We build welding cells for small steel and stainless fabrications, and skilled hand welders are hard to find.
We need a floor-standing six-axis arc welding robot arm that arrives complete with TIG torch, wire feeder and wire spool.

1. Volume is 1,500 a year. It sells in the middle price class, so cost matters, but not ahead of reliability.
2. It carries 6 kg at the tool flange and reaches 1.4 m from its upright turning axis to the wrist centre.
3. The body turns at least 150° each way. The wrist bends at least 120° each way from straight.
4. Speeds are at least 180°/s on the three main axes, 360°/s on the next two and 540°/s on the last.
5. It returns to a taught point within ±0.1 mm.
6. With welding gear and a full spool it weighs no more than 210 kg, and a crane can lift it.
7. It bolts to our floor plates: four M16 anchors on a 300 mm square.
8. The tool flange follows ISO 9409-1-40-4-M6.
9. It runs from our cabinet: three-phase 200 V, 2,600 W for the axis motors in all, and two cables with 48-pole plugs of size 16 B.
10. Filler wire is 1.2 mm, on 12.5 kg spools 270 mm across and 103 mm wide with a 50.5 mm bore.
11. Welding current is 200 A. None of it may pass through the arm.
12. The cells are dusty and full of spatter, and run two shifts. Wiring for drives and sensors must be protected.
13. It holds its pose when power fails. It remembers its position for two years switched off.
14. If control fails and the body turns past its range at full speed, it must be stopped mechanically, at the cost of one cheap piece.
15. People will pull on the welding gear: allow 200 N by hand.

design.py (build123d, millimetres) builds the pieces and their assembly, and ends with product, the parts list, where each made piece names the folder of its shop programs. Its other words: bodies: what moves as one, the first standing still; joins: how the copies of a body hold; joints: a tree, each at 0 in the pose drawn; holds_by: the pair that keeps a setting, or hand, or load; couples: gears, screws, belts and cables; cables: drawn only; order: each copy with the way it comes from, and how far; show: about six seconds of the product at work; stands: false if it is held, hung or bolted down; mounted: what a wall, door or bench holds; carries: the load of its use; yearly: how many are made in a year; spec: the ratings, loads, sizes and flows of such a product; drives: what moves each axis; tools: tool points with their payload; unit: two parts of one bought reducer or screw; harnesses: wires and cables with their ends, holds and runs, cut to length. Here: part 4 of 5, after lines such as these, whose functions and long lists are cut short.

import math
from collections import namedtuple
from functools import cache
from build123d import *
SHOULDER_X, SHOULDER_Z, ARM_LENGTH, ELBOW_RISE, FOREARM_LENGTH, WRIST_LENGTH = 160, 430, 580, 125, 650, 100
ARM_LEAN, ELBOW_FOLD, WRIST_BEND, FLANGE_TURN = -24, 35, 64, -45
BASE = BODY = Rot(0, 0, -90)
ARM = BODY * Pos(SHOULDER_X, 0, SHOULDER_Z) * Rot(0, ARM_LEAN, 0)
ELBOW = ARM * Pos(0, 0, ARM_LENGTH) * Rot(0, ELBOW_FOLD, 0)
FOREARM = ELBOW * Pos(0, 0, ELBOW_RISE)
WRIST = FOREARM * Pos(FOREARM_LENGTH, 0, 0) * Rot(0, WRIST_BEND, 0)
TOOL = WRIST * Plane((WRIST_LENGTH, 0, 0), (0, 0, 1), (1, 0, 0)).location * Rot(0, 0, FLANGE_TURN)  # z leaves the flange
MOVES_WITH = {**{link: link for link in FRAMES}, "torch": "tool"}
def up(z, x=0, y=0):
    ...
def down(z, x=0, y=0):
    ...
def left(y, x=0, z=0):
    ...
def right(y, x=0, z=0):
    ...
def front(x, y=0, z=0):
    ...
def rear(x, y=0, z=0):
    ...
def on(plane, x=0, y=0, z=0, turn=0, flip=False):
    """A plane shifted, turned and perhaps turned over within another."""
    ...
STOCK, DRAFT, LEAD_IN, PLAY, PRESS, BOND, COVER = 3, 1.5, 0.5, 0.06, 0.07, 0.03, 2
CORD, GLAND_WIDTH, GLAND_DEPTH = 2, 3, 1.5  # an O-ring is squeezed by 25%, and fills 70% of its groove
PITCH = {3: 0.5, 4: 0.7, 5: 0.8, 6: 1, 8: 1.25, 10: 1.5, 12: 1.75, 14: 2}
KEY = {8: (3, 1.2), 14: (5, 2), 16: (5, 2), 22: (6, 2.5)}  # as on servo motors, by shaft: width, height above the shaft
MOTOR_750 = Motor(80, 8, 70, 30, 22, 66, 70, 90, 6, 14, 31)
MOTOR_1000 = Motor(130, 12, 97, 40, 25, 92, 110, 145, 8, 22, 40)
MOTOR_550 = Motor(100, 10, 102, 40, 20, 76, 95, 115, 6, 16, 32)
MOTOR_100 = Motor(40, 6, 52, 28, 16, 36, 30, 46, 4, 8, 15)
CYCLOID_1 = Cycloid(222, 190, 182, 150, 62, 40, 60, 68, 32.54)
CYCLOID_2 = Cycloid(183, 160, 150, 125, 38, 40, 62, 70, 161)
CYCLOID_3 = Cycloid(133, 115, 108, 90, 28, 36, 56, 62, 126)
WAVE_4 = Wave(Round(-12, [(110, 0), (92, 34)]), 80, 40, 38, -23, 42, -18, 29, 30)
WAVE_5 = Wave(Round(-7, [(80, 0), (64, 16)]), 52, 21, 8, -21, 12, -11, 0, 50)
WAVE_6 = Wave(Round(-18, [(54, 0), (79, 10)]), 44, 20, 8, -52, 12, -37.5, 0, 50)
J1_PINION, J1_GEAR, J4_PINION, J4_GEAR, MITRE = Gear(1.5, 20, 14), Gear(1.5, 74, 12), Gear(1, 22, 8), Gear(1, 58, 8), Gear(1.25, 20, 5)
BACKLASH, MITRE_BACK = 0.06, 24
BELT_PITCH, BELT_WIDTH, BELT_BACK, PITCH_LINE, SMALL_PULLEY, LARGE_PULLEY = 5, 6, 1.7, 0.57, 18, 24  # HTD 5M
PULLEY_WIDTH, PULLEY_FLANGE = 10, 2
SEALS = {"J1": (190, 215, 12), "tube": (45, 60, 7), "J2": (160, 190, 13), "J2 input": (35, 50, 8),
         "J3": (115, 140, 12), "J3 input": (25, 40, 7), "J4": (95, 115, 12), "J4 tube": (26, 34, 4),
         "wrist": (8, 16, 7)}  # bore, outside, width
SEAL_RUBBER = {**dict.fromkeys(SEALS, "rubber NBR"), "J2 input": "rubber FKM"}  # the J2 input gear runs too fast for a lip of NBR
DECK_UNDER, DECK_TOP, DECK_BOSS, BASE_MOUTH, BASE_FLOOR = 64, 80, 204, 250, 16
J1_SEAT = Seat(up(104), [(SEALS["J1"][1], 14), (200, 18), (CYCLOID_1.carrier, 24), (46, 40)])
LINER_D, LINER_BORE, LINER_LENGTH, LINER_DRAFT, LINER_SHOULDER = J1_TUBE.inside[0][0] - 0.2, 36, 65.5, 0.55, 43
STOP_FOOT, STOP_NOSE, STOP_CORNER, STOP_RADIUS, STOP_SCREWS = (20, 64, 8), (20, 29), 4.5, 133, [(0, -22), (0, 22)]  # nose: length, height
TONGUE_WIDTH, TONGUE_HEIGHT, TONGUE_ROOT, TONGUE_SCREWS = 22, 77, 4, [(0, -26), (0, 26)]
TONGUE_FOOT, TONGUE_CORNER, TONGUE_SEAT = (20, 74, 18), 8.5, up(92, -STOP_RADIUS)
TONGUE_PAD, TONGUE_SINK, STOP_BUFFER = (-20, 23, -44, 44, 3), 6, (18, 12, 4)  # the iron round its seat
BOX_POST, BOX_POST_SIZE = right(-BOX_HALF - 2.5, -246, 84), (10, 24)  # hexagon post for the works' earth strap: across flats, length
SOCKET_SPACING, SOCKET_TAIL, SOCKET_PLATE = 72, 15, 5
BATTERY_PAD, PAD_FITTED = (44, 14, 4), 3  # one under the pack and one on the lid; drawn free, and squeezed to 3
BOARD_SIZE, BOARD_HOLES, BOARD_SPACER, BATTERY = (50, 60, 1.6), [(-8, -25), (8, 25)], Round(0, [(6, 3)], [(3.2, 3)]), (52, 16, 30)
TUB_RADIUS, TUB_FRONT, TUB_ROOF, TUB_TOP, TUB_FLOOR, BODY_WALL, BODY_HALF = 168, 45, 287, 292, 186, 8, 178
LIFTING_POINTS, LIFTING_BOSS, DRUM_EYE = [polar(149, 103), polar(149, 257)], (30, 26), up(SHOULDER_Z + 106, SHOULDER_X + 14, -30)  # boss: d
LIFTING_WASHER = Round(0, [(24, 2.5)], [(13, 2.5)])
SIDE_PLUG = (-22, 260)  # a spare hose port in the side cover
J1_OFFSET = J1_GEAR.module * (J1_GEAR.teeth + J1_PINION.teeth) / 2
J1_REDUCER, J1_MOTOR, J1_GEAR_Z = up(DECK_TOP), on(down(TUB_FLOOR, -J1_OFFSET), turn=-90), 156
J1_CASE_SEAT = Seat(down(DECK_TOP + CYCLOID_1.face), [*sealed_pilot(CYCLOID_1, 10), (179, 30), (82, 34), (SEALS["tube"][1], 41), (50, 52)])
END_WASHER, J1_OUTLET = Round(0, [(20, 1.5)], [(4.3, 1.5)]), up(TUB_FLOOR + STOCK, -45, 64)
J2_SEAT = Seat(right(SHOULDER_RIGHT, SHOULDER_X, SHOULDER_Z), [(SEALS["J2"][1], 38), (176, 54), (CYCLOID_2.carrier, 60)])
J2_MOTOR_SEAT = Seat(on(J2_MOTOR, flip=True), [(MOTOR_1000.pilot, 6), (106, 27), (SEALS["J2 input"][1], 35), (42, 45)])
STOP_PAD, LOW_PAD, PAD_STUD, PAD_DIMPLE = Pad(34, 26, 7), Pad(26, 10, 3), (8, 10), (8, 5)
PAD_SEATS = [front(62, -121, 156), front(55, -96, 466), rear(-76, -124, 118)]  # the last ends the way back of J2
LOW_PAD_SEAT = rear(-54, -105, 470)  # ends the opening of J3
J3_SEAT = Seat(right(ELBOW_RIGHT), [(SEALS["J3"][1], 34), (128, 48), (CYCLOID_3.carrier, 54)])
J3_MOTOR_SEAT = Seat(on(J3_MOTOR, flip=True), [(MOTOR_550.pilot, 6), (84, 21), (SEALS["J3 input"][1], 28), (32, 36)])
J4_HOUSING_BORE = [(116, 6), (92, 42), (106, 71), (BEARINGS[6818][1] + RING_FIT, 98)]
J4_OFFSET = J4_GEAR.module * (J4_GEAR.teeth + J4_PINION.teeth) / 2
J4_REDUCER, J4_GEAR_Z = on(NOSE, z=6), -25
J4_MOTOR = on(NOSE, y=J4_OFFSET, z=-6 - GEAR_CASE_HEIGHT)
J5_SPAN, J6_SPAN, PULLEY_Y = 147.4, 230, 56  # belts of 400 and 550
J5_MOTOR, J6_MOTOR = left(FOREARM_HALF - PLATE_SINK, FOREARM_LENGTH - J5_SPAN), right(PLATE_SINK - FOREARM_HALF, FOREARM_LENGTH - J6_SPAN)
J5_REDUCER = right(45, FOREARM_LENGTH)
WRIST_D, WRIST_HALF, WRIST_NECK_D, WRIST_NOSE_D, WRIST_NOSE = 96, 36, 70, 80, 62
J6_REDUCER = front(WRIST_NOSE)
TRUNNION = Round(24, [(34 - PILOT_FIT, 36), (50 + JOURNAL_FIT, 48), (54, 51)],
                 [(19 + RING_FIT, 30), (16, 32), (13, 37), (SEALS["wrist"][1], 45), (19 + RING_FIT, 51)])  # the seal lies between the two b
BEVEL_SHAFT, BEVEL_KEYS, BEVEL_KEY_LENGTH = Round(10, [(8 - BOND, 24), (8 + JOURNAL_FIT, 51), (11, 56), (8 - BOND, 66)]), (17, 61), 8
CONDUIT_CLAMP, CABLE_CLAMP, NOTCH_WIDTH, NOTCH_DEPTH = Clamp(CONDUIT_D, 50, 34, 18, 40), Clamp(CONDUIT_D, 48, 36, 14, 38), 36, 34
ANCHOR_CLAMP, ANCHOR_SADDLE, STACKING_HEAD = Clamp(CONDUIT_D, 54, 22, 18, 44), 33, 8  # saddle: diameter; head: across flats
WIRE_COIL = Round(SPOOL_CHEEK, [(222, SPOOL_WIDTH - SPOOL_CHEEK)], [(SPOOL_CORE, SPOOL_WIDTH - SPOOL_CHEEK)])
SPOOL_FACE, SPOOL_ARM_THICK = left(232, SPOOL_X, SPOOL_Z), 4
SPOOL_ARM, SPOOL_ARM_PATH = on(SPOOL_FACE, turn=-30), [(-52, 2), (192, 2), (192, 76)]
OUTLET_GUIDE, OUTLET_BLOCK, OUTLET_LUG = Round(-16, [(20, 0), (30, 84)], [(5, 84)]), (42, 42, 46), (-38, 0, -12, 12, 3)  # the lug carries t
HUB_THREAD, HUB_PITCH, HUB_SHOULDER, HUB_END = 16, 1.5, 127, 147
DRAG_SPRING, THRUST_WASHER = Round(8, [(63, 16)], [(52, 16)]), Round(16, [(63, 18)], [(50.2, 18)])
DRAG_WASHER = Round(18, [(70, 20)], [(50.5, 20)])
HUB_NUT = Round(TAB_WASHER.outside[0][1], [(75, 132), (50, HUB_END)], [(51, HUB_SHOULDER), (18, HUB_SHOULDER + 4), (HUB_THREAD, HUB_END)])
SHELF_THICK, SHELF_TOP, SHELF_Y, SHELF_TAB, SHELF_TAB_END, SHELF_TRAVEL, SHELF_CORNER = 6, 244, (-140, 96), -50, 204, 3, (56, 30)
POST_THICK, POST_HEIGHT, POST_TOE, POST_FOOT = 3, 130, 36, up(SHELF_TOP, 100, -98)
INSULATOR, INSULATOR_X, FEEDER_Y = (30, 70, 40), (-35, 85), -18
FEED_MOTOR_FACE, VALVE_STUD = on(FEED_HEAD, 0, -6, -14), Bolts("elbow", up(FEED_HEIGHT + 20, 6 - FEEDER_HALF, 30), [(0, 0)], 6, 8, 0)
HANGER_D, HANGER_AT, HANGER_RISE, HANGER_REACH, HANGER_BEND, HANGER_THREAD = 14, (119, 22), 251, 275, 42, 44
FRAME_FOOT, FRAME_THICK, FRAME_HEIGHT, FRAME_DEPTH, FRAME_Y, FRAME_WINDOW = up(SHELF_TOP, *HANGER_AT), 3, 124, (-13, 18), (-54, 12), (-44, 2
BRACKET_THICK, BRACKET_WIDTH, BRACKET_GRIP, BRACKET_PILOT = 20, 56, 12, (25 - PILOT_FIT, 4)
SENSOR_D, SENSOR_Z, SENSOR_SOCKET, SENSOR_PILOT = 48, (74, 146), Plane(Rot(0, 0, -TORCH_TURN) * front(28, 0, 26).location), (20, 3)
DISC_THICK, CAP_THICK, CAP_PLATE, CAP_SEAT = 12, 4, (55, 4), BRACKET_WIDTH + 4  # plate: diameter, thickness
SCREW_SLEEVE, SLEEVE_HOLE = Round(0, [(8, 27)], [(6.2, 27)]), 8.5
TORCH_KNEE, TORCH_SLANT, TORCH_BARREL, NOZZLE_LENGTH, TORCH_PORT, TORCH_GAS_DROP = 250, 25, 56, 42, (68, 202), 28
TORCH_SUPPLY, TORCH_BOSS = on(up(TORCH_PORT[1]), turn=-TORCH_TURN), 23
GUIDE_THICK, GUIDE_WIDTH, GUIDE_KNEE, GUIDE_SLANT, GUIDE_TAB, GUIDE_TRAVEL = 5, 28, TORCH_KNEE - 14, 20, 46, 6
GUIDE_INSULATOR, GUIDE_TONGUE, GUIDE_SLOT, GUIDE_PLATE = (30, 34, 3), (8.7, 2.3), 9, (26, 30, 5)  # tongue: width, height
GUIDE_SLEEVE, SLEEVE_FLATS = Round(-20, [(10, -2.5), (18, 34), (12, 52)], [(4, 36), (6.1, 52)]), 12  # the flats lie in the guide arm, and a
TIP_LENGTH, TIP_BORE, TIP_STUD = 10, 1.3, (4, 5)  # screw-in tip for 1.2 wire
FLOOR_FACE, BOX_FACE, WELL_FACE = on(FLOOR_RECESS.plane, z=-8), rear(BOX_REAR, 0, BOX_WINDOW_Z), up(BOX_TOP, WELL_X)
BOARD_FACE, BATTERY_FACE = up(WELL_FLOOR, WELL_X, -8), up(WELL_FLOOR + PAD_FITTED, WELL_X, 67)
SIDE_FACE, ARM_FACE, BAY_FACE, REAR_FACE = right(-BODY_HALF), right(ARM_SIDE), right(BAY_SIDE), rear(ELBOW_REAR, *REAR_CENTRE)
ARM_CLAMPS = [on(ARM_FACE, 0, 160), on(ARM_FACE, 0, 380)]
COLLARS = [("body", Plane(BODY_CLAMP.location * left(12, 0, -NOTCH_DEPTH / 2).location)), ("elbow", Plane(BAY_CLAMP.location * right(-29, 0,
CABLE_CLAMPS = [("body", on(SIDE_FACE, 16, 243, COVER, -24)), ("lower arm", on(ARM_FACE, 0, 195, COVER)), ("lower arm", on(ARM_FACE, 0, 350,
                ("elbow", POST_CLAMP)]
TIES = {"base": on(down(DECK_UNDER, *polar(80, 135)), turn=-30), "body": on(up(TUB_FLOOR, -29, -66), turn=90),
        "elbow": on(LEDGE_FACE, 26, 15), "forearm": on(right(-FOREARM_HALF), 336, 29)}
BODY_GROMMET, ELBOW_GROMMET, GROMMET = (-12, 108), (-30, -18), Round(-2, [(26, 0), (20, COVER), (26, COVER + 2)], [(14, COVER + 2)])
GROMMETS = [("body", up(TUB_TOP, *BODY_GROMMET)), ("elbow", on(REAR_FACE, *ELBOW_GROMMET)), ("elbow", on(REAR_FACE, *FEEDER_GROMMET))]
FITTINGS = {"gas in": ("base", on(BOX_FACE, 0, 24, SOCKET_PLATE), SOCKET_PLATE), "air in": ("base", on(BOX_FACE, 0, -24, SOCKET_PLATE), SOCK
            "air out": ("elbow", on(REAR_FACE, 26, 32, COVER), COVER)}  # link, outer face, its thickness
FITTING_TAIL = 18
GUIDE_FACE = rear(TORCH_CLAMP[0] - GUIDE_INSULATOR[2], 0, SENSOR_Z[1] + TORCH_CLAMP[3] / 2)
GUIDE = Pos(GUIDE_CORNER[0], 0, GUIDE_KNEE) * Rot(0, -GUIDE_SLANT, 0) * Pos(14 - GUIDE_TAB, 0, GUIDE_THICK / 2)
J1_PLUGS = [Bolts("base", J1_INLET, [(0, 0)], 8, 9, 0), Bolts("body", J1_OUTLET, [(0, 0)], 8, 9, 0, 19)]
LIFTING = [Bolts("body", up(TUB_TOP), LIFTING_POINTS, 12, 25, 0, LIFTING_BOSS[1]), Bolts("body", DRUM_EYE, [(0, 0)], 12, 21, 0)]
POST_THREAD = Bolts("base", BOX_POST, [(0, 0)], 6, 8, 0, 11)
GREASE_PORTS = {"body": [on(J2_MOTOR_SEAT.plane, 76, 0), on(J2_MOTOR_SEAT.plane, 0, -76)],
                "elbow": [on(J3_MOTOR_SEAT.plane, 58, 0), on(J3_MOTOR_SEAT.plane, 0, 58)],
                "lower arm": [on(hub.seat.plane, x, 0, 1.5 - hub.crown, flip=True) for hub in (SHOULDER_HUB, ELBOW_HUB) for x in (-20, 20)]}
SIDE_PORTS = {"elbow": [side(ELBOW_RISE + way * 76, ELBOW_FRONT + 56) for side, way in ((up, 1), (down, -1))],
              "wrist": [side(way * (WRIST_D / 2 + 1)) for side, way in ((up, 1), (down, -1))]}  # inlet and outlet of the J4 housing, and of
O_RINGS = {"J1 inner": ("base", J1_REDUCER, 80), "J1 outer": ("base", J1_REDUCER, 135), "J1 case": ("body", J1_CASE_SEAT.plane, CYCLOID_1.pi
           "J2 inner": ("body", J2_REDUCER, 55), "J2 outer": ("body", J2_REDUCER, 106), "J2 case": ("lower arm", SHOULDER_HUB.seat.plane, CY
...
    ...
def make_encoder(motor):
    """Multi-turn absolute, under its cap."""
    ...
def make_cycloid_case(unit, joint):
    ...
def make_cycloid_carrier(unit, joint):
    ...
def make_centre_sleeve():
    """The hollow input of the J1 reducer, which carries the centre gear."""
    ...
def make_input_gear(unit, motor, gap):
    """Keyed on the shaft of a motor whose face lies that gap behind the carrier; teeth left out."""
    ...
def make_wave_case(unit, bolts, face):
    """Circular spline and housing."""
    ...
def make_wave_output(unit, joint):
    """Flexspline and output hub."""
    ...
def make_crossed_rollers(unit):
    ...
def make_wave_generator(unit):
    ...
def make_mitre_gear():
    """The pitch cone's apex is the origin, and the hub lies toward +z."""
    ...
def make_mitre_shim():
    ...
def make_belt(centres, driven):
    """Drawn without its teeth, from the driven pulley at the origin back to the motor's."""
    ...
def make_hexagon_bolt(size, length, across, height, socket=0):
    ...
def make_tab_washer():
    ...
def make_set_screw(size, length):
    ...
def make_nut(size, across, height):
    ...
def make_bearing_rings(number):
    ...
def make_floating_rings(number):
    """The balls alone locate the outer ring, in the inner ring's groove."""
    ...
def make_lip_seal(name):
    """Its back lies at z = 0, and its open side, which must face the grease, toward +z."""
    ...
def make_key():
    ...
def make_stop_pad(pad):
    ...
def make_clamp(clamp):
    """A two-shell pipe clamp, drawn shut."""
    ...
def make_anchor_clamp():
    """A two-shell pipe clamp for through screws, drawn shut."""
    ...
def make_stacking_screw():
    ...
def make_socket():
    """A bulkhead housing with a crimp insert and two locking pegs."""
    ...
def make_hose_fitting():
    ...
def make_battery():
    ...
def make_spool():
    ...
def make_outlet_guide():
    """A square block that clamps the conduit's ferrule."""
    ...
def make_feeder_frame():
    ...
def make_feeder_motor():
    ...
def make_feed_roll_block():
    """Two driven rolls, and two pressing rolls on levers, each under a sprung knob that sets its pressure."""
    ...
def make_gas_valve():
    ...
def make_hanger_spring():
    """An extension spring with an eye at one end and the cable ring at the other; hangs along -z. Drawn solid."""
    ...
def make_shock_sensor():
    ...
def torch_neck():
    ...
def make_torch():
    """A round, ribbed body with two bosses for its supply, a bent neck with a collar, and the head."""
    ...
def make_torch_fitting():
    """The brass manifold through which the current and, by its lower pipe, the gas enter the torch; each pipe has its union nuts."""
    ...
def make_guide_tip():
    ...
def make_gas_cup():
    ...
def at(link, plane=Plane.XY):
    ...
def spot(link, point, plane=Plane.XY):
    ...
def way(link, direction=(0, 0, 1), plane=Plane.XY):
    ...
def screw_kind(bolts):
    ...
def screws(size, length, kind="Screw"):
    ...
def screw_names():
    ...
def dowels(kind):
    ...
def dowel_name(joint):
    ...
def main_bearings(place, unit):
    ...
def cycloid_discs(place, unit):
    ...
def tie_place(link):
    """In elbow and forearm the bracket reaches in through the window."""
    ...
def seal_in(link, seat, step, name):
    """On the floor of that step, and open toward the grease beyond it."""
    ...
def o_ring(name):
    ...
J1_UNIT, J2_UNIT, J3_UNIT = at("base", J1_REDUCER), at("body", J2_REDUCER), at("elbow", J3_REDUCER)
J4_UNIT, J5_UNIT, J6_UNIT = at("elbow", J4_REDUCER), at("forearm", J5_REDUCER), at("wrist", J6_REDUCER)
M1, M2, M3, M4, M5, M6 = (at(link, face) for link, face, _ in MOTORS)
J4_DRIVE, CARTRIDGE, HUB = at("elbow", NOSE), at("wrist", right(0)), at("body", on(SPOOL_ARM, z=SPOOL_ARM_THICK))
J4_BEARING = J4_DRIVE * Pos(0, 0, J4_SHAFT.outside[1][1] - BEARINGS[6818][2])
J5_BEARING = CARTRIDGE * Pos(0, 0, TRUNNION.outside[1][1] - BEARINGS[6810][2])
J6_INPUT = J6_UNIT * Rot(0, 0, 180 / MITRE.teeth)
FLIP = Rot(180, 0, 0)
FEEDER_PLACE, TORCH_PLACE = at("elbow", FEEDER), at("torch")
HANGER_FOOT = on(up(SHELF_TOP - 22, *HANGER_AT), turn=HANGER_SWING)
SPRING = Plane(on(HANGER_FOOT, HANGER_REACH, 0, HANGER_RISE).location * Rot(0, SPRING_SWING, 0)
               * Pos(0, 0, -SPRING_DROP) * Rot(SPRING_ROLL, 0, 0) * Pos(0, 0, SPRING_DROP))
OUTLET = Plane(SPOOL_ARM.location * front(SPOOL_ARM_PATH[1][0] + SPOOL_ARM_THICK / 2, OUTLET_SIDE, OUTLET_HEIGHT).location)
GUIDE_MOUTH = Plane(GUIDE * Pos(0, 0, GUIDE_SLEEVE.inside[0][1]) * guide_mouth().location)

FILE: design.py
BUFFER_FACES = [side(y, -STOP_RADIUS, TONGUE_SEAT.origin.Z + TONGUE_HEIGHT - STOP_BUFFER[1] / 2) for side, y in ((left, TONGUE_WIDTH / 2), (right, -TONGUE_WIDTH / 2))]
SPOOL_SEAT = DRAG_WASHER.outside[0][1]

if __name__ == "__main__":
    inner_6818, outer_6818 = make_floating_rings(6818)
    inner_6810, outer_6810 = make_floating_rings(6810)
    inner_698, outer_698 = make_bearing_rings(698)
    small_pulley, mitre_gear, forearm_cover, nut = make_small_pulley(), make_mitre_gear(), make_forearm_cover(), make_nut(HANGER_D, 21, 12.8)
    assembly = Compound(children=[
        BASE * make_base(),  # Base-1
        at("base", up(DECK_UNDER)) * make_j1_cable_tube(),  # J1 cable tube-1
        *[at("base", up(DECK_UNDER)) * mouth.location * make_j1_liner() for mouth in tube_mouths()],  # J1 liner
        seal_in("base", J1_SEAT, 0, "J1"),  # J1 seal-1
        at("base", FLOOR_FACE) * make_floor_cover(),  # Floor cover-1
        at("base", BOX_FACE) * make_connector_plate(),  # Connector plate-1
        at("base", on(BOLTS["sockets"].plane, SOCKET_SPACING / 2)) * make_socket(),  # Power socket-1
        at("base", on(BOLTS["sockets"].plane, -SOCKET_SPACING / 2)) * make_socket(),  # Signal socket-1
        at("base", WELL_FACE) * make_battery_cover(),  # Battery cover-1
        *[at("base", on(BOARD_FACE, x, y)) * plain(BOARD_SPACER, 0) for x, y in BOARD_HOLES],  # Board spacer
        at("base", on(BOARD_FACE, z=BOARD_SPACER.outside[0][1])) * make_battery_board(),  # Battery board-1
        at("base", BATTERY_FACE) * make_battery(),  # Battery-1
        *[at("base", on(BATTERY_FACE, z=z, flip=z > 0)) * make_battery_pad() for z in (-PAD_FITTED, BATTERY[2] + PAD_FITTED)],  # Foam pad
        o_ring("J1 inner"),  # J1 inner O-ring-1
        o_ring("J1 outer"),  # J1 outer O-ring-1
        o_ring("J1 case"),  # J1 case O-ring-1
        o_ring("J2 inner"),  # J2 inner O-ring-1
        o_ring("J2 outer"),  # J2 outer O-ring-1
        o_ring("J2 case"),  # J2 case O-ring-1
        o_ring("J3 inner"),  # J3 inner O-ring-1
        o_ring("J3 outer"),  # J3 outer O-ring-1
        o_ring("J3 case"),  # J3 case O-ring-1
        o_ring("J1 pilot"),  # J1 pilot O-ring-1
        *[at(plug.link, on(plug.plane, z=-1)) * make_set_screw(8, 8) for plug in J1_PLUGS],  # J1 grease plug
        at("base", TONGUE_SEAT) * make_stop_tongue(),  # Stop tongue-1
        at("body", BOLTS["body stop"].plane) * make_stop_block(),  # Stop block-1
        *[at("base", face) * make_stop_buffer() for face in BUFFER_FACES],  # Stop buffer
        at("base", BOX_POST) * make_hexagon_bolt(POST_THREAD.size, POST_THREAD.length, *BOX_POST_SIZE, socket=6),  # Earth post-1
        *[at(link, tie_place(link)) * make_tie_bracket() for link in TIES if link != "body"],  # Tie bracket
        at("body", tie_place("body")) * make_tall_tie_bracket(),  # Tall tie bracket-1
        J1_UNIT * make_cycloid_carrier(CYCLOID_1, "J1 carrier"),  # J1 reducer carrier-1
        *main_bearings(J1_UNIT, CYCLOID_1),  # J1 main bearing
        *cycloid_discs(J1_UNIT, CYCLOID_1),  # J1 cycloid disc
        J1_UNIT * make_cycloid_case(CYCLOID_1, "J1 case"),  # J1 reducer case-1
        J1_UNIT * make_centre_sleeve(),  # J1 reducer input-1
        at("body", up(J1_GEAR_Z)) * make_j1_centre_gear(),  # J1 centre gear-1
        at("body", on(up(J1_GEAR_Z - 1, -J1_OFFSET), turn=180 / J1_PINION.teeth)) * make_j1_pinion(),  # J1 pinion-1
        at("body", BOLTS["J1 pinion"].plane) * plain(END_WASHER, 0),  # End washer-1
        M1 * make_stator(MOTOR_750),  # J1 motor stator-1
        at("body", on(down(TUB_FLOOR, -J1_OFFSET), turn=-180 / J1_PINION.teeth)) * make_rotor(MOTOR_750),  # J1 motor rotor-1
        M1 * make_brake(MOTOR_750),  # J1 brake-1
        M1 * make_encoder(MOTOR_750),  # J1 encoder-1
        BODY * make_turning_body(),  # Turning body-1
        at("body", on(J1_CASE_SEAT.plane, z=-J1_CASE_SEAT.steps[4][1])) * make_lip_seal("tube"),  # Tube seal-1
        at("body", up(TUB_TOP)) * make_body_cover(),  # Body cover-1
        at("body", SIDE_FACE) * make_side_cover(),  # Side cover-1
        at("body", on(SIDE_FACE, *SIDE_PLUG, COVER)) * make_hexagon_bolt(10, 8, 17, 7, socket=9),  # Port plug-1
        *[at("body", up(TUB_TOP + COVER, *point)) * plain(LIFTING_WASHER, 0) for point in LIFTING_POINTS],  # Lifting washer
        *[at("body", up(TUB_TOP + COVER + LIFTING_WASHER.outside[0][1], *point)) * make_hexagon_bolt(12, LIFTING[0].length, 18, 7.5) for point in LIFTING_POINTS],  # Lifting bolt
        seal_in("body", J2_SEAT, 0, "J2"),  # J2 seal-1

        seal_in("body", J2_MOTOR_SEAT, 2, "J2 input"),  # J2 input seal-1
        J2_UNIT * make_cycloid_carrier(CYCLOID_2, "J2 carrier"),  # J2 reducer carrier-1
        *main_bearings(J2_UNIT, CYCLOID_2),  # J2 main bearing
        *cycloid_discs(J2_UNIT, CYCLOID_2),  # J2 cycloid disc
        J2_UNIT * Rot(0, 0, -ARM_LEAN) * make_cycloid_case(CYCLOID_2, "J2 case"),  # J2 reducer case-1
        M2 * make_input_gear(CYCLOID_2, MOTOR_1000, J2_MOTOR_SEAT.steps[-1][1]),  # J2 reducer input-1
        M2 * make_stator(MOTOR_1000),  # J2 motor stator-1
        M2 * make_rotor(MOTOR_1000),  # J2 motor rotor-1
        M2 * make_brake(MOTOR_1000),  # J2 brake-1
        M2 * make_encoder(MOTOR_1000),  # J2 encoder-1
        ARM * make_lower_arm(),  # Lower arm-1
        at("lower arm", ARM_FACE) * make_arm_cover(),  # Arm cover-1
        *[at("lower arm", seat) * make_stop_pad(STOP_PAD) for seat in PAD_SEATS],  # Stop pad
        at("lower arm", LOW_PAD_SEAT) * make_stop_pad(LOW_PAD),  # Low stop pad-1
        ELBOW * make_elbow_housing(),  # Elbow housing-1
        seal_in("elbow", J3_SEAT, 0, "J3"),  # J3 seal-1
        seal_in("elbow", J3_MOTOR_SEAT, 2, "J3 input"),  # J3 input seal-1
        J3_UNIT * make_cycloid_carrier(CYCLOID_3, "J3 carrier"),  # J3 reducer carrier-1
        *main_bearings(J3_UNIT, CYCLOID_3),  # J3 main bearing
        *cycloid_discs(J3_UNIT, CYCLOID_3),  # J3 cycloid disc
        J3_UNIT * Rot(0, 0, ELBOW_FOLD) * make_cycloid_case(CYCLOID_3, "J3 case"),  # J3 reducer case-1
        M3 * make_input_gear(CYCLOID_3, MOTOR_550, J3_MOTOR_SEAT.steps[-1][1]),  # J3 reducer input-1
        M3 * make_stator(MOTOR_550),  # J3 motor stator-1
        M3 * make_rotor(MOTOR_550),  # J3 motor rotor-1
        M3 * make_brake(MOTOR_550),  # J3 brake-1
        M3 * make_encoder(MOTOR_550),  # J3 encoder-1
        at("elbow", BAY_FACE) * make_bay_cover(),  # Bay cover-1
        at("elbow", REAR_FACE) * make_rear_cover(),  # Rear cover-1
        *[at(link, port) * make_set_screw(6, 6) for link, ports in [*GREASE_PORTS.items(), *SIDE_PORTS.items()] for port in ports],  # Grease plug
        *[place * make_stator(MOTOR_100) for place in (M4, M5, M6)],  # Wrist motor stator
        *[place * make_rotor(MOTOR_100) for place in (M4 * Rot(0, 0, -90), M5, M6)],  # Wrist motor rotor
        *[place * make_brake(MOTOR_100) for place in (M4, M5, M6)],  # Wrist brake
        *[place * make_encoder(MOTOR_100) for place in (M4, M5, M6)],  # Wrist encoder
        J4_DRIVE * make_j4_housing(),  # J4 housing-1
        at("elbow", on(J4_MOTOR, y=-J4_OFFSET)) * make_j4_gear_case(),  # J4 gear case-1
        at("elbow", on(J4_MOTOR, y=-J4_OFFSET)) * make_lip_seal("J4 tube"),  # J4 tube seal-1
        J4_DRIVE * Pos(0, J4_OFFSET, J4_GEAR_Z - 0.5) * Rot(0, 0, -90) * make_j4_pinion(),  # J4 pinion-1
        J4_DRIVE * Pos(0, 0, J4_GEAR_Z) * make_j4_gear(),  # J4 gear-1
        J4_UNIT * make_wave_case(WAVE_4, BOLTS["J4 reducer"], J4_REDUCER),  # J4 reducer case-1
        J4_UNIT * make_wave_generator(WAVE_4),  # J4 wave generator-1
        J4_UNIT * make_wave_output(WAVE_4, "J4 shaft"),  # J4 flexspline-1
        J4_UNIT * make_crossed_rollers(WAVE_4),  # J4 crossed rollers-1
        J4_DRIVE * make_j4_shaft(),  # J4 shaft-1
        J4_DRIVE * make_j4_cable_tube(),  # J4 cable tube-1
        J4_BEARING * inner_6818,  # J4 bearing inner ring-1
        J4_BEARING * outer_6818,  # J4 bearing outer ring-1
        J4_DRIVE * Pos(0, 0, J4_HOUSING_BORE[3][1]) * FLIP * make_lip_seal("J4"),  # J4 seal-1
        FOREARM * make_forearm(),  # Forearm-1
        *[at("forearm", BOLTS[name].plane) * forearm_cover for name in ("left shell", "right shell")],  # Forearm cover
        *[place * make_motor_plate() for place in (M5, M6)],  # Motor plate
        *[place * Pos(0, 0, PULLEY_Y - J5_MOTOR.origin.Y) * small_pulley for place in (M5, M6)],  # Small pulley
        CARTRIDGE * Pos(0, 0, PULLEY_Y + PULLEY_WIDTH) * FLIP * small_pulley,  # Small pulley-3
        J5_UNIT * Pos(0, 0, WAVE_5.tail) * make_large_pulley(),  # Large pulley-1
        at("forearm", left(PULLEY_Y + PULLEY_FLANGE, FOREARM_LENGTH)) * make_belt(J5_SPAN, LARGE_PULLEY),  # J5 belt-1
        at("forearm", right(-PULLEY_Y - PULLEY_FLANGE, FOREARM_LENGTH)) * make_belt(J6_SPAN, SMALL_PULLEY),  # J6 belt-1
        J5_UNIT * make_wave_case(WAVE_5, BOLTS["J5 reducer"], J5_REDUCER),  # J5 reducer case-1
        J5_UNIT * make_wave_generator(WAVE_5),  # J5 wave generator-1
        J5_UNIT * Rot(0, 0, -WRIST_BEND) * make_wave_output(WAVE_5, "J5 output"),  # J5 flexspline-1
        J5_UNIT * make_crossed_rollers(WAVE_5),  # J5 crossed rollers-1
        WRIST * make_wrist_body(),  # Wrist body-1
        CARTRIDGE * make_trunnion(),  # Trunnion-1
        J5_BEARING * inner_6810,  # J5 bearing inner ring-1
        J5_BEARING * outer_6810,  # J5 bearing outer ring-1
        *[CARTRIDGE * Pos(0, 0, z) * inner_698 for z in (TRUNNION.start, TRUNNION.inside[3][1])],  # Shaft bearing inner ring
        *[CARTRIDGE * Pos(0, 0, z) * outer_698 for z in (TRUNNION.start, TRUNNION.inside[3][1])],  # Shaft bearing outer ring
        CARTRIDGE * Pos(0, 0, TRUNNION.inside[2][1] + SEALS["wrist"][2]) * FLIP * make_lip_seal("wrist"),  # Wrist seal-1
        CARTRIDGE * make_bevel_shaft(),  # Bevel shaft-1
        *[CARTRIDGE * front(4 + KEY[8][1] - KEY[8][0], 0, z).location * make_key() for z in BEVEL_KEYS],  # Key
        CARTRIDGE * mitre_gear,  # Mitre gear-1
        J6_INPUT * Pos(0, 0, -WRIST_NOSE) * mitre_gear,  # Mitre gear-2
        J6_INPUT * Pos(0, 0, MITRE_BACK - WRIST_NOSE) * make_mitre_shim(),  # Mitre shim-1
        J6_UNIT * make_wave_case(WAVE_6, BOLTS["J6 reducer"], J6_REDUCER),  # J6 reducer case-1
        J6_INPUT * make_wave_generator(WAVE_6),  # J6 wave generator-1
        J6_UNIT * Rot(0, 0, 90 + FLANGE_TURN) * make_wave_output(WAVE_6, "tool flange"),  # J6 flexspline-1
        J6_UNIT * make_crossed_rollers(WAVE_6),  # J6 crossed rollers-1
        TOOL * make_tool_flange(),  # Tool flange-1
        *[at("lower arm", on(face, flip=True)) * make_clamp(CONDUIT_CLAMP) for face in ARM_CLAMPS],  # Conduit clamp
        *[at(link, bolts.plane) * make_anchor_clamp() for link, bolts in ANCHORS.items()],  # Anchor clamp
        *[at(link, on(bolts.plane, x, y, bolts.grip)) * make_stacking_screw() for link, bolts in ANCHORS.items() for x, y in bolts.points],  # Stacking screw
        *[at(link, face) * make_clamp(CABLE_CLAMP) for link, face in CABLE_CLAMPS],  # Cable clamp
        *[at(link, face) * make_foam_collar() for link, face in COLLARS],  # Foam collar
        *[at(link, face) * plain(GROMMET) for link, face in GROMMETS],  # Grommet
        BODY * make_spool_stand(),  # Spool stand-1
        at("body", SPOOL_ARM) * make_spool_arm(),  # Spool arm-1
        HUB * make_spool_spindle(),  # Spool spindle-1
        HUB * plain(DRAG_SPRING, 0),  # Drag spring-1
        HUB * plain(THRUST_WASHER, 0),  # Thrust washer-1
        HUB * make_drag_washer(),  # Drag washer-1
        HUB * Pos(0, 0, SPOOL_SEAT) * make_spool(),  # Spool-1
        HUB * Pos(0, 0, SPOOL_SEAT) * plain(WIRE_COIL, 0),  # Wire coil-1
        HUB * make_tab_washer(),  # Tab washer-1
        HUB * make_hub_nut(),  # Hub nut-1
        at("body", OUTLET) * make_outlet_guide(),  # Outlet guide-1
        at("body", on(OUTLET, z=-SPOOL_ARM_THICK, flip=True)) * make_nut(20, 30, 10),  # Outlet nut-1
        ELBOW * make_feeder_shelf(),  # Feeder shelf-1
        at("elbow", POST_FOOT) * make_cable_post(),  # Cable post-1
        *[at("elbow", up(SHELF_TOP, x, FEEDER_Y)) * make_insulator() for x in INSULATOR_X],  # Insulator
        FEEDER_PLACE * make_feeder_frame(),  # Feeder frame-1
        FEEDER_PLACE * make_feeder_motor(),  # Feeder motor-1
        FEEDER_PLACE * make_feed_roll_block(),  # Feed roll block-1
        FEEDER_PLACE * VALVE_STUD.plane.location * make_gas_valve(),  # Gas valve-1
        at("elbow", FRAME_FOOT) * make_hanger_frame(),  # Hanger frame-1
        at("elbow", HANGER_FOOT) * make_hanger_rod(),  # Hanger rod-1
        *[at("elbow", face) * nut for face in (on(FRAME_FOOT, z=FRAME_THICK), down(SHELF_TOP - SHELF_THICK, *HANGER_AT))],  # Nut
        at("elbow", SPRING) * make_hanger_spring(),  # Hanger spring-1
        TOOL * make_insulating_disc(),  # Insulating disc-1
        TOOL * make_torch_bracket(),  # Torch bracket-1
        *[at("tool", up(0, x, y)) * plain(SCREW_SLEEVE, 0) for x, y in BOLTS["torch bracket"].points],  # Insulating sleeve
        at("tool", up(DISC_THICK + BRACKET_GRIP)) * make_insulating_cap(),  # Insulating cap-1
        at("tool", up(DISC_THICK + BRACKET_GRIP + CAP_THICK)) * make_cap_plate(),  # Cap plate-1
        TORCH_PLACE * Pos(0, 0, SENSOR_Z[0]) * make_shock_sensor(),  # Shock sensor-1
        TORCH_PLACE * Pos(0, 0, SENSOR_Z[1]) * make_torch_clamp(),  # Torch clamp-1
        TORCH_PLACE * make_torch(),  # Torch-1
        at("torch", TORCH_SUPPLY) * make_torch_fitting(),  # Torch fitting-1
        TORCH_PLACE * on(torch_neck(), z=TORCH_BARREL).location * make_gas_cup(),  # Gas cup-1
        at("torch") * make_guide_arm(),  # Guide arm-1
        *[at("torch", face) * make_guide_insulator() for face in (GUIDE_FACE, on(GUIDE_FACE, z=GUIDE_THICK, flip=True))],  # Guide insulator
        at("torch", on(GUIDE_FACE, z=GUIDE_THICK + GUIDE_INSULATOR[2])) * make_guide_plate(),  # Guide plate-1
        at("torch") * GUIDE * make_guide_sleeve(),  # Guide sleeve-1
        at("torch") * GUIDE * Pos(0, 0, -GUIDE_THICK) * FLIP * make_nut(10, 16, 8.4),  # Sleeve nut-1
        at("torch") * GUIDE * Pos(0, 0, GUIDE_SLEEVE.inside[0][1]) * make_guide_tube(),  # Guide tube-1
        at("torch", GUIDE_MOUTH) * make_guide_tip(),  # Guide tip-1
        *[at(link, face) * make_hose_fitting() for link, face, _ in FITTINGS.values()],  # Hose fitting
        *[at(link, on(face, z=-thick, flip=True)) * make_nut(10, 14, 4) for link, face, thick in FITTINGS.values()],  # Fitting nut
        at("body", on(SIDE_FACE, *SIDE_PLUG, flip=True)) * make_nut(10, 14, 4),  # Fitting nut-4
        *dowels("Dowel"),  # Dowel
        *dowels("Small dowel"),  # Small dowel
        *dowels("Insulating pin"),  # Insulating pin
        *screws(3, 8),  # Screw M3x8
        *screws(3, 10),  # Screw M3x10
        *screws(3, 12),  # Screw M3x12
        *screws(3, 20),  # Screw M3x20
        *screws(4, 8),  # Screw M4x8
        *screws(4, 10),  # Screw M4x10
        *screws(4, 12),  # Screw M4x12
        *screws(4, 16),  # Screw M4x16
        *screws(4, 18),  # Screw M4x18
        *screws(5, 8),  # Screw M5x8
        *screws(5, 10),  # Screw M5x10
        *screws(5, 12),  # Screw M5x12
        *screws(5, 16),  # Screw M5x16
        *screws(5, 20),  # Screw M5x20
        *screws(5, 25),  # Screw M5x25
        *screws(5, 30),  # Screw M5x30
        *screws(5, 40),  # Screw M5x40
        *screws(5, 50),  # Screw M5x50
        *screws(5, 55),  # Screw M5x55
        *screws(6, 10),  # Screw M6x10
        *screws(6, 16),  # Screw M6x16
        *screws(6, 20),  # Screw M6x20
        *screws(6, 40),  # Screw M6x40
        *screws(8, 16),  # Screw M8x16
        *screws(8, 20),  # Screw M8x20
        *screws(8, 25),  # Screw M8x25
        *screws(8, 30),  # Screw M8x30
        *screws(8, 35),  # Screw M8x35
        *screws(10, 30),  # Screw M10x30
        *screws(10, 35),  # Screw M10x35
        *screws(4, 12, "Washer screw"),  # Washer screw M4x12
        *screws(5, 25, "Washer screw"),  # Washer screw M5x25
        *screws(6, 20, "Washer screw"),  # Washer screw M6x20
        *screws(8, 30, "Washer screw"),  # Washer screw M8x30
        *screws(4, 10, "Earth screw"),  # Earth screw M4x10
    ])


# ---------------------------------------------------------------- the product
SCREWS = screw_names()
CREAM, BLACK = "#eee8c4 paint", "black paint"
IRON, CAST_ALLOY, SHEET, PLATE = "cast iron", "aluminium A356", "steel DC01", "structural steel S355"  # the foundry heat-treats A356 to T6
GEAR_STEEL, SHAFT_STEEL, BAR_ALLOY = "case-hardening steel 16MnCr5", "steel C45", "aluminium 6061-T6"
MADE = {
    "Base": (IRON, CREAM), "Turning body": (IRON, CREAM), "Lower arm": (CAST_ALLOY, CREAM), "Elbow housing": (CAST_ALLOY, CREAM),
    "J4 housing": (CAST_ALLOY, CREAM), "Forearm": (CAST_ALLOY, CREAM), "Wrist body": (CAST_ALLOY, CREAM), "Forearm cover": ("aluminium A380", CREAM),
    "Floor cover": (SHEET, CREAM), "Connector plate": (SHEET, BLACK), "Battery cover": (SHEET, CREAM), "Body cover": (SHEET, CREAM),
    "Side cover": (SHEET, CREAM), "Arm cover": (SHEET, CREAM), "Bay cover": (SHEET, CREAM), "Rear cover": (SHEET, CREAM),
    "Motor plate": (SHEET, "zinc steel"), "Tie bracket": (SHEET, "zinc steel"), "Stop block": (SHAFT_STEEL, "blackened steel"),
    "J1 cable tube": (SHAFT_STEEL, "steel"), "J4 cable tube": (SHAFT_STEEL, "steel"),
    "J1 pinion": (GEAR_STEEL, "steel"), "J1 centre gear": (GEAR_STEEL, "steel"), "J4 pinion": (GEAR_STEEL, "steel"), "J4 gear": (GEAR_STEEL, "steel"),
    "J4 gear case": (BAR_ALLOY, "aluminium"), "J4 shaft": ("ductile iron", CREAM), "Small pulley": (BAR_ALLOY, "aluminium"),
    "Large pulley": (BAR_ALLOY, "aluminium"),
    "Trunnion": (SHAFT_STEEL, "steel"), "Bevel shaft": (SHAFT_STEEL, "steel"), "Tool flange": (SHAFT_STEEL, "nickel"),
    "Spool stand": (PLATE, CREAM), "Spool arm": (PLATE, CREAM), "Spool spindle": (BAR_ALLOY, "aluminium"), "Hub nut": ("acetal (POM)", "black plastic"),
    "Drag washer": ("felt", "grey felt"), "Feeder shelf": (PLATE, CREAM), "Insulator": ("phenolic laminate", "#c8705c plastic"),
    "Hanger rod": ("alloy steel 42CrMo4", "zinc steel"), "Torch bracket": (CAST_ALLOY, BLACK), "Torch clamp": (BAR_ALLOY, BLACK),
    "Guide arm": (PLATE, BLACK), "Guide sleeve": ("brass C360", "nickel"), "Guide tube": ("copper", "copper"), "Battery board": ("FR4", "green"),
    "Foam pad": ("foam", "dark grey foam"), "Foam collar": ("foam", "dark grey foam"),
    "Stop buffer": ("rubber NBR", "black rubber"), "Stop tongue": ("mild steel S235", "blackened steel"), "J1 liner": ("acetal (POM)", "white plastic"),
    "Tall tie bracket": (SHEET, "zinc steel"), "Cable post": (PLATE, CREAM), "Guide plate": (PLATE, "zinc steel"), "Cap plate": (PLATE, "zinc steel"),
    **dict.fromkeys(("Guide insulator", "Insulating disc", "Insulating cap"), ("phenolic laminate", "#3a2a22 plastic")),
    "Hanger frame": (SHEET, "#6f6a4c paint"),
}


def thread(size, start, end, male=False, pitch=None):
    return {"male": male, "d": size, "pitch": pitch or PITCH[size], "from": [round(v, 3) for v in start], "to": [round(v, 3) for v in end]}


def tapped(bolts, plane):
    depth = bolts.through or thread_depths(bolts)[0]
    return [thread(bolts.size, on(plane, x, y).origin, on(plane, x, y, -depth).origin) for x, y in bolts.points]


def bought(name, finish, grams, material="steel", threads=()):
    return {"bought": name, "finish": finish, "material": material, "grams": grams, **({"threads": threads} if threads else {})}


def stud(size, length, pitch=None):
    return [thread(size, (0, 0, 0), (0, 0, -length), True, pitch)]


def bought_screw(bolts):
    name, (d, thick) = f"M{bolts.size}x{bolts.length}", washer(bolts)
    if bolts.kind == "Screw":
        return {"bought": f"ISO4762 {name}", "finish": "blackened steel"}
    what, finish = ("spring and toothed washers", "zinc steel") if bolts.kind == "Earth screw" else (f"hardened washer {d}x{thick}", "blackened steel")
    return {"bought": f"socket head screw {name} with captive {what}", "finish": finish, "material": "steel",
            "threads": [thread(bolts.size, (0, 0, -thick), (0, 0, -bolts.length), True)]}


def servo(axis, rating, grams):
    name = f"AC servo motor 200 V {rating}, 3000 rpm rated and 6000 at most, with shaft seal, 24 V holding brake and 17-bit absolute encoder"
    shares = {"motor stator": (BLACK, 0.58), "motor rotor": ("steel", 0.2), "brake": (BLACK, 0.18), "encoder": ("black plastic", 0.04)}
    return {f"{axis} {part}": bought(name, finish, round(grams * share)) for part, (finish, share) in shares.items()}


def cycloid(axis, size, unit, grams):
    name, case = f"cycloidal reducer {size}, {unit.ratio}:1", BOLTS[f"{axis} case"]
    return {f"{axis} reducer case": bought(name, "steel", round(grams * 0.36), threads=tapped(case, up(unit.face)) * bool(case.through)),
            f"{axis} reducer carrier": bought(name, "steel", round(grams * 0.33), threads=tapped(BOLTS[f"{axis} carrier"], down(0))),
            f"{axis} main bearing": bought(name, "chrome", round(grams * 0.04)),
            f"{axis} cycloid disc": bought(name, "blackened steel", round(grams * 0.09)),
            f"{axis} reducer input": bought(name, "steel", round(grams * 0.05), threads=tapped(BOLTS["J1 gear"], up(J1_GEAR_Z - DECK_TOP)) * (axis == "J1"))}


def strain_wave(axis, size, unit, output, grams):
    name = f"strain wave reducer unit size {size}, {unit.ratio}:1"
    gear_screws = tapped(BOLTS["J4 gear"], down(unit.tail)) * bool(unit.hollow)
    return {f"{axis} reducer case": bought(name, "blackened steel", round(grams * 0.47)),
            f"{axis} flexspline": bought(name, "steel", round(grams * 0.35), threads=tapped(BOLTS[output], up(unit.face))),
            f"{axis} crossed rollers": bought(name, "chrome", round(grams * 0.02)),
            f"{axis} wave generator": bought(name, "steel", round(grams * 0.16), threads=gear_screws)}


FEEDER_UNIT, TORCH_UNIT = "four-roll cold wire feeder 24 V 80 W with encoder and gas valve", "water-cooled TIG machine torch 200 A with insulated body and shank"
SPOOL_UNIT = "spool of welding wire 1.2 mm, 12.5 kg"
PIECES = {
    **{name: {"folder": name.lower().replace(" ", "_"), "material": material, "finish": finish} for name, (material, finish) in MADE.items()},
    **{screw_kind(bolts): bought_screw(bolts) for bolts in BOLTS.values()},
    **servo("J1", "750 W 2.4 N m", 3400), **servo("J2", "1000 W 3.18 N m", 7700), **servo("J3", "550 W 1.75 N m", 4100), **servo("Wrist", "100 W 0.32 N m", 720),
    **cycloid("J1", "RV-50C", CYCLOID_1, 14600), **cycloid("J2", "RV-60N", CYCLOID_2, 8900), **cycloid("J3", "RV-25N", CYCLOID_3, 3800),
    **strain_wave("J4", "25 hollow, open input without seals", WAVE_4, "J4 shaft", 2100),
    **strain_wave("J5", "17 sealed, with input shaft", WAVE_5, "J5 output", 660), **strain_wave("J6", "17 sealed, with front flange and input shaft", WAVE_6, "tool flange", 660),
    **{f"{name.capitalize()} seal": bought("radial shaft seal {}x{}x{}".format(*size), "black rubber", size[1] * size[2] // 24, SEAL_RUBBER[name])
       for name, size in SEALS.items()},
    **{f"{name} O-ring": {"bought": f"ORING {size}x{CORD}", "material": "rubber NBR"} for name, (_, _, size) in O_RINGS.items()},
    **{f"J4 bearing {part} ring": bought("ball bearing 6818, 90x115x13", "steel", 140) for part in ("inner", "outer")},
    **{f"J5 bearing {part} ring": bought("ball bearing 6810-2RS, 50x65x7", "steel", 26) for part in ("inner", "outer")},
    **{f"Shaft bearing {part} ring": bought("ball bearing 698-2RS, 8x19x6", "steel", 3.6) for part in ("inner", "outer")},
    "Mitre gear": bought("hardened mitre gear, module 1.25, 20 teeth", "steel", 32),
    "J5 belt": bought("toothed belt HTD 400-5M-6", "black rubber", 10, "rubber CR"),
    "J6 belt": bought("toothed belt HTD 550-5M-6", "black rubber", 13, "rubber CR"),
    "Key": bought("parallel key DIN 6885 A 3x3x8", "steel", 0.5),
    "Grease plug": {"bought": "ISO4026 M6x6"}, "J1 grease plug": {"bought": "ISO4026 M8x8"},
    "Nut": {"bought": "ISO4032 M14"}, "Sleeve nut": {"bought": "ISO4032 M10"}, "Dowel": {"bought": "ISO2338 6x12"}, "Small dowel": {"bought": "ISO2338 4x8"},
    "Lifting bolt": {"bought": "ISO4017 M12x25", "finish": "zinc steel"}, "Lifting washer": {"bought": "ISO7089 M12", "finish": "zinc steel"},
    "Earth post": bought("hexagon post M6x24, male and female", "zinc steel", 15, threads=stud(POST_THREAD.size, POST_THREAD.length)),
    "Port plug": bought("hexagon blanking plug M10x1", "brass", 18, "brass", stud(10, 8, 1)),
    "Tab washer": bought("tab washer DIN 462 50", "zinc steel", 15), "Mitre shim": bought("arbor shim with keyway, 8x14x0.5", "steel", 0.4),
    "Insulating sleeve": bought("glass-epoxy bolt sleeve for M6, 6.2x8x27", "#b9c48a plastic", 1, "FR4"),
    "Insulating pin": bought("glass-epoxy dowel pin 4x8", "#b9c48a plastic", 0.2, "FR4"),
    "Guide tip": bought("cold wire guide tip M4 for 1.2 mm wire", "copper", 2, "copper", stud(*TIP_STUD)),
    "End washer": bought("wide washer 4.3x20x1.5", "zinc steel", 3.5), "Thrust washer": bought("shim ring DIN 988 50x63x2", "steel", 18),
    "Drag spring": bought("crest-to-crest wave spring 52x63, free length 16, 70 N at 8", "steel", 25),
    **{name: bought(f"urethane stop buffer {pad.d}x{pad.height} with M8 stud", "#e6d24a plastic", grams, "TPU", stud(*PAD_STUD))
       for name, pad, grams in (("Stop pad", STOP_PAD, 35), ("Low stop pad", LOW_PAD, 14))},
    "Conduit clamp": bought(f"pipe clamp {CONDUIT_CLAMP.bore} with M5 inserts", "black plastic", 30, "PA6", tapped(clamp_bolts("", down(0), CONDUIT_CLAMP), down(0))),
    "Cable clamp": bought(f"pipe clamp {CABLE_CLAMP.bore} with M5 inserts", "light grey plastic", 20, "PA6", tapped(clamp_bolts("", down(0), CABLE_CLAMP), down(0))),
    "Anchor clamp": bought(f"two-shell pipe clamp {ANCHOR_CLAMP.bore} for two M5", "black plastic", 16, "PA6"),
    "Stacking screw": bought("stacking screw for pipe clamps, M5x30 with M5 in its hexagon head", "zinc steel", 8,
                             threads=stud(ANCHORS["body"].size, ANCHORS["body"].length) + tapped(STACKING_THREAD, STACKING_THREAD.plane)),
    "Grommet": bought("slit cable grommet 14x20x2", "black rubber", 2, "rubber EPDM"),
    "Power socket": bought("heavy-duty bulkhead socket, size 16 B, 250 V, 6 poles of 40 A and 42 of 10 A, earthed housing", "aluminium", 230, "aluminium"),
    "Signal socket": bought("heavy-duty bulkhead socket, size 16 B, 48 poles, screened, coded", "aluminium", 230, "aluminium"),
    "Hose fitting": bought("push-in bulkhead fitting for 6 mm hose, M10x1", "brass", 22, "brass", stud(10, FITTING_TAIL, 1)),
    "Fitting nut": bought("lock nut M10x1", "brass", 3, "brass", [thread(10, (0, 0, 0), (0, 0, 4), pitch=1)]),
    "Board spacer": bought("nylon spacer 3.2x6x3", "white plastic", 0.07, "PA6"),
    "Battery": bought("primary lithium battery pack 3.6 V, 2 x ER6 with fuse and lead", "#1c9aa8 plastic", 42, "PVC"),
    "Spool": bought(SPOOL_UNIT, "#b9a672 plastic", 800, "PS"), "Wire coil": bought(SPOOL_UNIT, "#6d5f55 paint", 12500),
    "Outlet guide": bought("wire conduit bulkhead coupling M20", "black plastic", 110, "PA6", [thread(20, (0, 0, 0), (0, 0, OUTLET_GUIDE.start), True, 1.5)]),
    "Outlet nut": bought("lock nut M20x1.5", "zinc steel", 30, threads=[thread(20, (0, 0, 0), (0, 0, 10), pitch=1.5)]),
    "Feeder frame": bought(FEEDER_UNIT, "dark grey paint", 1200, "aluminium", tapped(VALVE_STUD, VALVE_STUD.plane)),
    "Feeder motor": bought(FEEDER_UNIT, "zinc steel", 1900, threads=tapped(BOLTS["feed drive"], FEED_MOTOR_FACE)),
    "Feed roll block": bought(FEEDER_UNIT, "steel", 800),
    "Gas valve": bought(FEEDER_UNIT, "brass", 110, "brass", stud(VALVE_STUD.size, VALVE_STUD.length)),
    "Hanger spring": bought("cable hanger: extension spring 18x160 with ring", "zinc steel", 70),

    "Shock sensor": bought("torch collision sensor 24 V, normally closed", "aluminium", 420, "aluminium",
                           tapped(BOLTS["sensor"], down(0)) + tapped(BOLTS["torch clamp"], up(SENSOR_Z[1] - SENSOR_Z[0]))),
    "Torch": bought(TORCH_UNIT, "black plastic", 380, "brass"), "Torch fitting": bought(TORCH_UNIT, "brass", 150, "brass"),
    "Gas cup": bought(TORCH_UNIT, "#d9788a plastic", 20, "ceramic"),
}
PIECES["J1 motor rotor"]["threads"] = tapped(BOLTS["J1 pinion"], up(MOTOR_750.reach))
PIECES["J5 reducer case"]["threads"] = tapped(BOLTS["left nose"], within(J5_REDUCER, BOLTS["left nose"].plane))
PIECES["Spool spindle"]["threads"] = [thread(HUB_THREAD, (0, 0, HUB_END), (0, 0, HUB_NUT.inside[0][1]), True, HUB_PITCH)]
PIECES["Guide sleeve"]["threads"] = [thread(10, (0, 0, GUIDE_SLEEVE.start), (0, 0, -GUIDE_THICK), True)]
PIECES["Hub nut"]["threads"] = [thread(HUB_THREAD, (0, 0, HUB_END), (0, 0, HUB_NUT.inside[0][1]), pitch=HUB_PITCH)]


def one(*names):
    return [name if name[-1].isdigit() else f"{name}-1" for name in names]


def some(name, *numbers):
    return [f"{name}-{k}" for k in numbers]


def motor_parts(axis):
    """Stator, brake, encoder and, last, the rotor."""
    prefix, copy = (f"J{axis}", 1) if axis < 4 else ("Wrist", axis - 3)
    return [f"{prefix} {part}-{copy}" for part in ("motor stator", "brake", "encoder", "motor rotor")]


def carrier_parts(axis):
    return [f"{axis} reducer carrier-1", *some(f"{axis} main bearing", 1, 2), *some(f"{axis} cycloid disc", 1, 2)]


def cycloid_parts(axis):
    return carrier_parts(axis) + one(f"{axis} reducer case", f"{axis} reducer input")


def wave_parts(axis):
    return one(*(f"{axis} {part}" for part in ("reducer case", "flexspline", "crossed rollers", "wave generator")))


ROTORS = {axis: motor_parts(axis)[3] for axis in range(1, 7)}
BODIES = {
    "base": one("Base"),
    "body": one("Turning body", "J1 reducer case", "Tube seal", "Body cover", "Side cover", "J2 seal", "J2 input seal", "Stop block", "Tall tie bracket",
                *motor_parts(1)[:3], *motor_parts(2)[:3], *carrier_parts("J2"), *some("Grease plug", 1, 2), "Cable clamp", "Grommet",
                "Anchor clamp", *some("Stacking screw", 1, 2),
                "Spool stand", "Spool arm", "Spool spindle", "Drag spring", "Thrust washer", "Drag washer", "Hub nut", "Outlet guide", "Outlet nut",
                "J1 grease plug-2", "Foam collar-1", "Tab washer", "Port plug", "Fitting nut-4", *some("Lifting washer", 1, 2), *some("Lifting bolt", 1, 2)),
    "lower arm": one("Lower arm", "J2 reducer case", "J3 reducer case", "Arm cover", *some("Stop pad", 1, 2, 3), *some("Grease plug", 5, 6, 7, 8),
                     *some("Conduit clamp", 1, 2), *some("Cable clamp", 2, 3), "Low stop pad"),
    "elbow": one("Elbow housing", "J3 seal", "J3 input seal", *carrier_parts("J3"), *motor_parts(3)[:3], *motor_parts(4)[:3], *some("Grease plug", 3, 4, 9, 10),
                 "Bay cover", "Rear cover", "Tie bracket-2", "Hose fitting-3", "Fitting nut-3", "Anchor clamp-2", *some("Grommet", 2, 3), "J4 housing",
                 "J4 gear case", "J4 tube seal", "J4 reducer case", "Foam collar-2", *some("Stacking screw", 3, 4), "Cable post", "Cable clamp-4",
                 "J4 bearing outer ring", "J4 seal", "Feeder shelf", *some("Insulator", 1, 2), "Feeder frame", "Feeder motor",
                 "Feed roll block", "Gas valve", "Hanger frame", "Hanger rod", "Hanger spring", *some("Nut", 1, 2)),
    "forearm": one("Forearm", "J4 flexspline", "J4 crossed rollers", "J4 shaft", "J4 cable tube", "J4 bearing inner ring", *some("Forearm cover", 1, 2),
                   *some("Motor plate", 1, 2), *motor_parts(5)[:3], *motor_parts(6)[:3], "J5 belt", "J6 belt", "J5 reducer case", "J5 bearing outer ring",
                   "Tie bracket-3"),
    "wrist": one("Wrist body", "J5 flexspline", "J5 crossed rollers", "Trunnion", "J5 bearing inner ring", *some("Shaft bearing outer ring", 1, 2),
                 "J6 reducer case", "Wrist seal", *some("Grease plug", 11, 12)),
    "tool": one("Tool flange", "J6 flexspline", "J6 crossed rollers", "Torch bracket", "Shock sensor", "Torch clamp", "Torch", "Torch fitting",
                "Gas cup", "Guide arm", "Guide sleeve", "Guide tube", "Guide tip", "Sleeve nut", "Guide plate", *some("Guide insulator", 1, 2),
                "Insulating disc", "Insulating cap", "Cap plate", *some("Insulating sleeve", 1, 2, 3, 4)),
    "J1 input": one("J1 reducer input", "J1 centre gear"), "J1 rotor": one(ROTORS[1], "J1 pinion", "End washer"),
    "J2 rotor": one(ROTORS[2], "J2 reducer input"), "J3 rotor": one(ROTORS[3], "J3 reducer input"),
    "J4 input": one("J4 wave generator", "J4 gear"), "J4 rotor": one(ROTORS[4], "J4 pinion"),
    "J5 input": one("J5 wave generator", "Large pulley"), "J5 rotor": one(ROTORS[5], "Small pulley-1"),
    "J6 input": one("J6 wave generator", "Mitre shim", "Mitre gear-2"), "J6 rotor": one(ROTORS[6], "Small pulley-2"),
    "J6 bevel": one("Bevel shaft", "Mitre gear-1", "Small pulley-3", *some("Key", 1, 2), *some("Shaft bearing inner ring", 1, 2)),
    "spool": one("Spool", "Wire coil"),
}
for joint, names in SCREWS.items():
    BODIES[{"J1 gear": "J1 input", "J1 pinion": "J1 rotor", "J4 gear": "J4 input"}.get(joint, MOVES_WITH[BOLTS[joint].link])] += names
for joint, pin in DOWELS.items():
    BODIES[MOVES_WITH[pin.link]].append(dowel_name(joint))
for name, (link, _, _) in O_RINGS.items():
    BODIES[link] += one(f"{name} O-ring")


def hinge(name, parent, child, plane, travel=None):
    return {"name": name, "type": "hinge", "on": parent, "moves": child, "at": spot(parent, (0, 0, 0), plane), "axis": way(parent, plane=plane),
            **({"range": list(travel)} if travel else {})}


def put(link, plane, travel, *names):
    """Those copies arrive against the plane's normal."""
    return {"put": [name if name[0] == "@" else one(name)[0] for name in names], "from": way(link, plane=plane), "travel": travel}


def bolt(*joints):
    return [put(BOLTS[joint].link, BOLTS[joint].plane, BOLTS[joint].length + 2, *SCREWS[joint]) for joint in joints]


def mount(joint, travel, *names):
    """Those copies arrive from the side of the screw heads, and are screwed down."""
    return [put(BOLTS[joint].link, BOLTS[joint].plane, travel, *names), *bolt(joint)]


def back_mount(joint, travel, *names):
    """Those copies carry the threads, and arrive from the far side."""
    return [put(BOLTS[joint].link, on(BOLTS[joint].plane, flip=True), travel, *names), *bolt(joint)]


def group(name, first, *steps):
    return {"group": name, "steps": [{"put": one(*first)}, *steps]}


def fit_hose(*names):
    return [put(link, on(face, flip=part == "Fitting nut"), FITTING_TAIL + 2, f"{part}-{k}")
            for k, (name, (link, face, _)) in enumerate(FITTINGS.items(), 1) if name in names for part in ("Hose fitting", "Fitting nut")]


def lay_in(*names):
    link, face, _ = O_RINGS[names[0]]
    return put(link, face, 140, *(f"{name} O-ring" for name in names))


def pin_in(*joints):
    return [put(DOWELS[joint].link, on(DOWELS[joint].plane, flip=DOWELS[joint].tight == ABOVE), 20, dowel_name(joint)) for joint in joints]


def bearing(name, copy=1):
    return f"{name} bearing inner ring-{copy}", f"{name} bearing outer ring-{copy}"


UP, DOWN, LEFT, RIGHT, FRONT, REAR = up(0), down(0), left(0), right(0), front(0), rear(0)
ORDER = [
    {"put": ["Base-1"]}, put("base", DOWN, 200, "J1 cable tube"), put("base", UP, 110, "J1 seal"),
    *mount("base stop", 70, "Stop tongue"), put("base", LEFT, 8, "Stop buffer-1"), put("base", RIGHT, 8, "Stop buffer-2"),
    put("base", LEFT, 12, "J1 grease plug-1"), put("base", RIGHT, 12, "Earth post"), *pin_in("J1 carrier"), lay_in("J1 inner", "J1 outer"),
    group("turntable", ["Turning body"], put("body", DOWN, 60, "Tube seal"), *mount("body stop", 30, "Stop block"), *pin_in("J1 case", "J2 carrier"),
          lay_in("J1 case"), group("J1 reducer", cycloid_parts("J1"), *mount("J1 gear", 30, "J1 centre gear")), *mount("J1 case", 60, "@J1 reducer")),
    *back_mount("J1 carrier", 130, "@turntable"), put("base", DOWN, 140, "J1 liner-1"),
    {"put": ["J1 liner-2"], "path": [spot("base", move) for move in ((0, 0, LINER_LENGTH + 1), (-J1_OFFSET, 0, 0), (0, 0, 120))]},
    *mount("base tie", 80, "Tie bracket-1"), *mount("body tie", 120, "Tall tie bracket"),
    *bolt("base earth", "body earth"), put("body", UP, 120, "J1 grease plug-2"), lay_in("J1 pilot"),
    group("J1 motor", motor_parts(1), put("body", DOWN, 40, "J1 pinion"), *mount("J1 pinion", 10, "End washer")), *mount("J1 motor", 150, "@J1 motor"),
    lay_in("J2 inner", "J2 outer"), put("body", RIGHT, 50, "J2 seal"), put("body", LEFT, 50, "J2 input seal"), *back_mount("J2 carrier", 120, *cycloid_parts("J2")),
    put("body", LEFT, 10, *some("Grease plug", 1, 2)), *mount("J2 motor", 60, *motor_parts(2)),
    group("lower arm", ["Lower arm"], *pin_in("J2 case", "J3 case"), lay_in("J2 case", "J3 case"), *bolt("lower arm earth"),
          put("lower arm", REAR, 20, "Stop pad-3", "Low stop pad")),
    *mount("J2 case", 40, "@lower arm"), put("lower arm", FRONT, 20, *some("Stop pad", 1, 2)), put("lower arm", RIGHT, 10, *some("Grease plug", 5, 6, 7, 8)),
    group("elbow", ["Elbow housing"], *pin_in("J3 carrier", "J4 housing"), *mount("elbow tie", 70, "Tie bracket-2"), *bolt("elbow earth"),
          lay_in("J3 inner", "J3 outer"), put("elbow", RIGHT, 110, "J3 seal"), put("elbow", LEFT, 40, "J3 input seal"),
          *back_mount("J3 carrier", 160, *cycloid_parts("J3")), put("elbow", LEFT, 10, *some("Grease plug", 3, 4)), *mount("J3 motor", 80, *motor_parts(3))),
    *back_mount("J3 case", 90, "@elbow"),
    group("J4 drive", ["J4 housing"], put("elbow", UP, 10, "Grease plug-9"), put("elbow", DOWN, 10, "Grease plug-10"),
          put("elbow", REAR, 60, *wave_parts("J4")), *mount("J4 gear", 30, "J4 gear"),
          group("J4 motor", ["J4 gear case"], put("elbow", REAR, 10, "J4 tube seal"), *mount("J4 motor", 30, *motor_parts(4)),
                put("elbow", FRONT, 30, "J4 pinion")),
          *mount("J4 reducer", 40, "@J4 motor"),
          # The bearing is pressed on by its inner ring. Its outer ring slides into the housing, while a split shim behind the flange drives the seal in.
          group("J4 shaft", ["J4 shaft"], *pin_in("J4 shaft", "forearm"), put("elbow", FRONT, 160, "J4 cable tube"), put("elbow", REAR, 150, "J4 seal"),
                put("elbow", REAR, 140, *bearing("J4"))), *mount("J4 shaft", 150, "@J4 shaft")),
    *mount("J4 housing", 150, "@J4 drive"), *mount("forearm", 20, "Forearm"),
    group("wrist body", ["Wrist body"], *pin_in("J5 output"), put("wrist", UP, 10, "Grease plug-11"), put("wrist", DOWN, 10, "Grease plug-12")),
    put("forearm", FRONT, 130, "@wrist body"),
    *mount("J5 reducer", 40, *wave_parts("J5")), *bolt("J5 output"),
    group("bevel cartridge", ["Trunnion"], put("wrist", LEFT, 30, *bearing("J5")), put("wrist", LEFT, 20, *bearing("Shaft", 1)),
          put("wrist", RIGHT, 20, "Wrist seal"), group("bevel shaft", ["Bevel shaft"], put("wrist", LEFT, 50, *bearing("Shaft", 2))), put("wrist", RIGHT, 50, "@bevel shaft"),
          put("wrist", FRONT, 40, *some("Key", 1, 2)), put("wrist", LEFT, 20, "Mitre gear-1")),
    *mount("trunnion", 60, "@bevel cartridge"),
    group("J6 reducer", wave_parts("J6"), put("wrist", REAR, 20, "Mitre shim"), put("wrist", REAR, 20, "Mitre gear-2")), *mount("J6 reducer", 70, "@J6 reducer"),
    group("tool flange", ["Tool flange"], *pin_in("tool flange")), *mount("tool flange", 20, "@tool flange"),
    group("J5 motor", ["Motor plate-1"], *mount("J5 motor", 20, *motor_parts(5)), put("forearm", LEFT, 20, "Small pulley-1")),
    put("forearm", LEFT, 110, "@J5 motor"), put("forearm", LEFT, 20, "J5 belt"), put("forearm", LEFT, 20, "Large pulley"), *bolt("J5 plate"),
    group("J6 motor", ["Motor plate-2"], *mount("J6 motor", 20, *motor_parts(6)), put("forearm", RIGHT, 20, "Small pulley-2")),
    put("forearm", RIGHT, 110, "@J6 motor"), put("forearm", RIGHT, 20, "J6 belt"), put("forearm", RIGHT, 20, "Small pulley-3"), *bolt("J6 plate"),
    *mount("forearm tie", 60, "Tie bracket-3"), *bolt("forearm earth"),
    put("base", UP, 40, *some("Board spacer", 1, 2)), *mount("board", 40, "Battery board"),
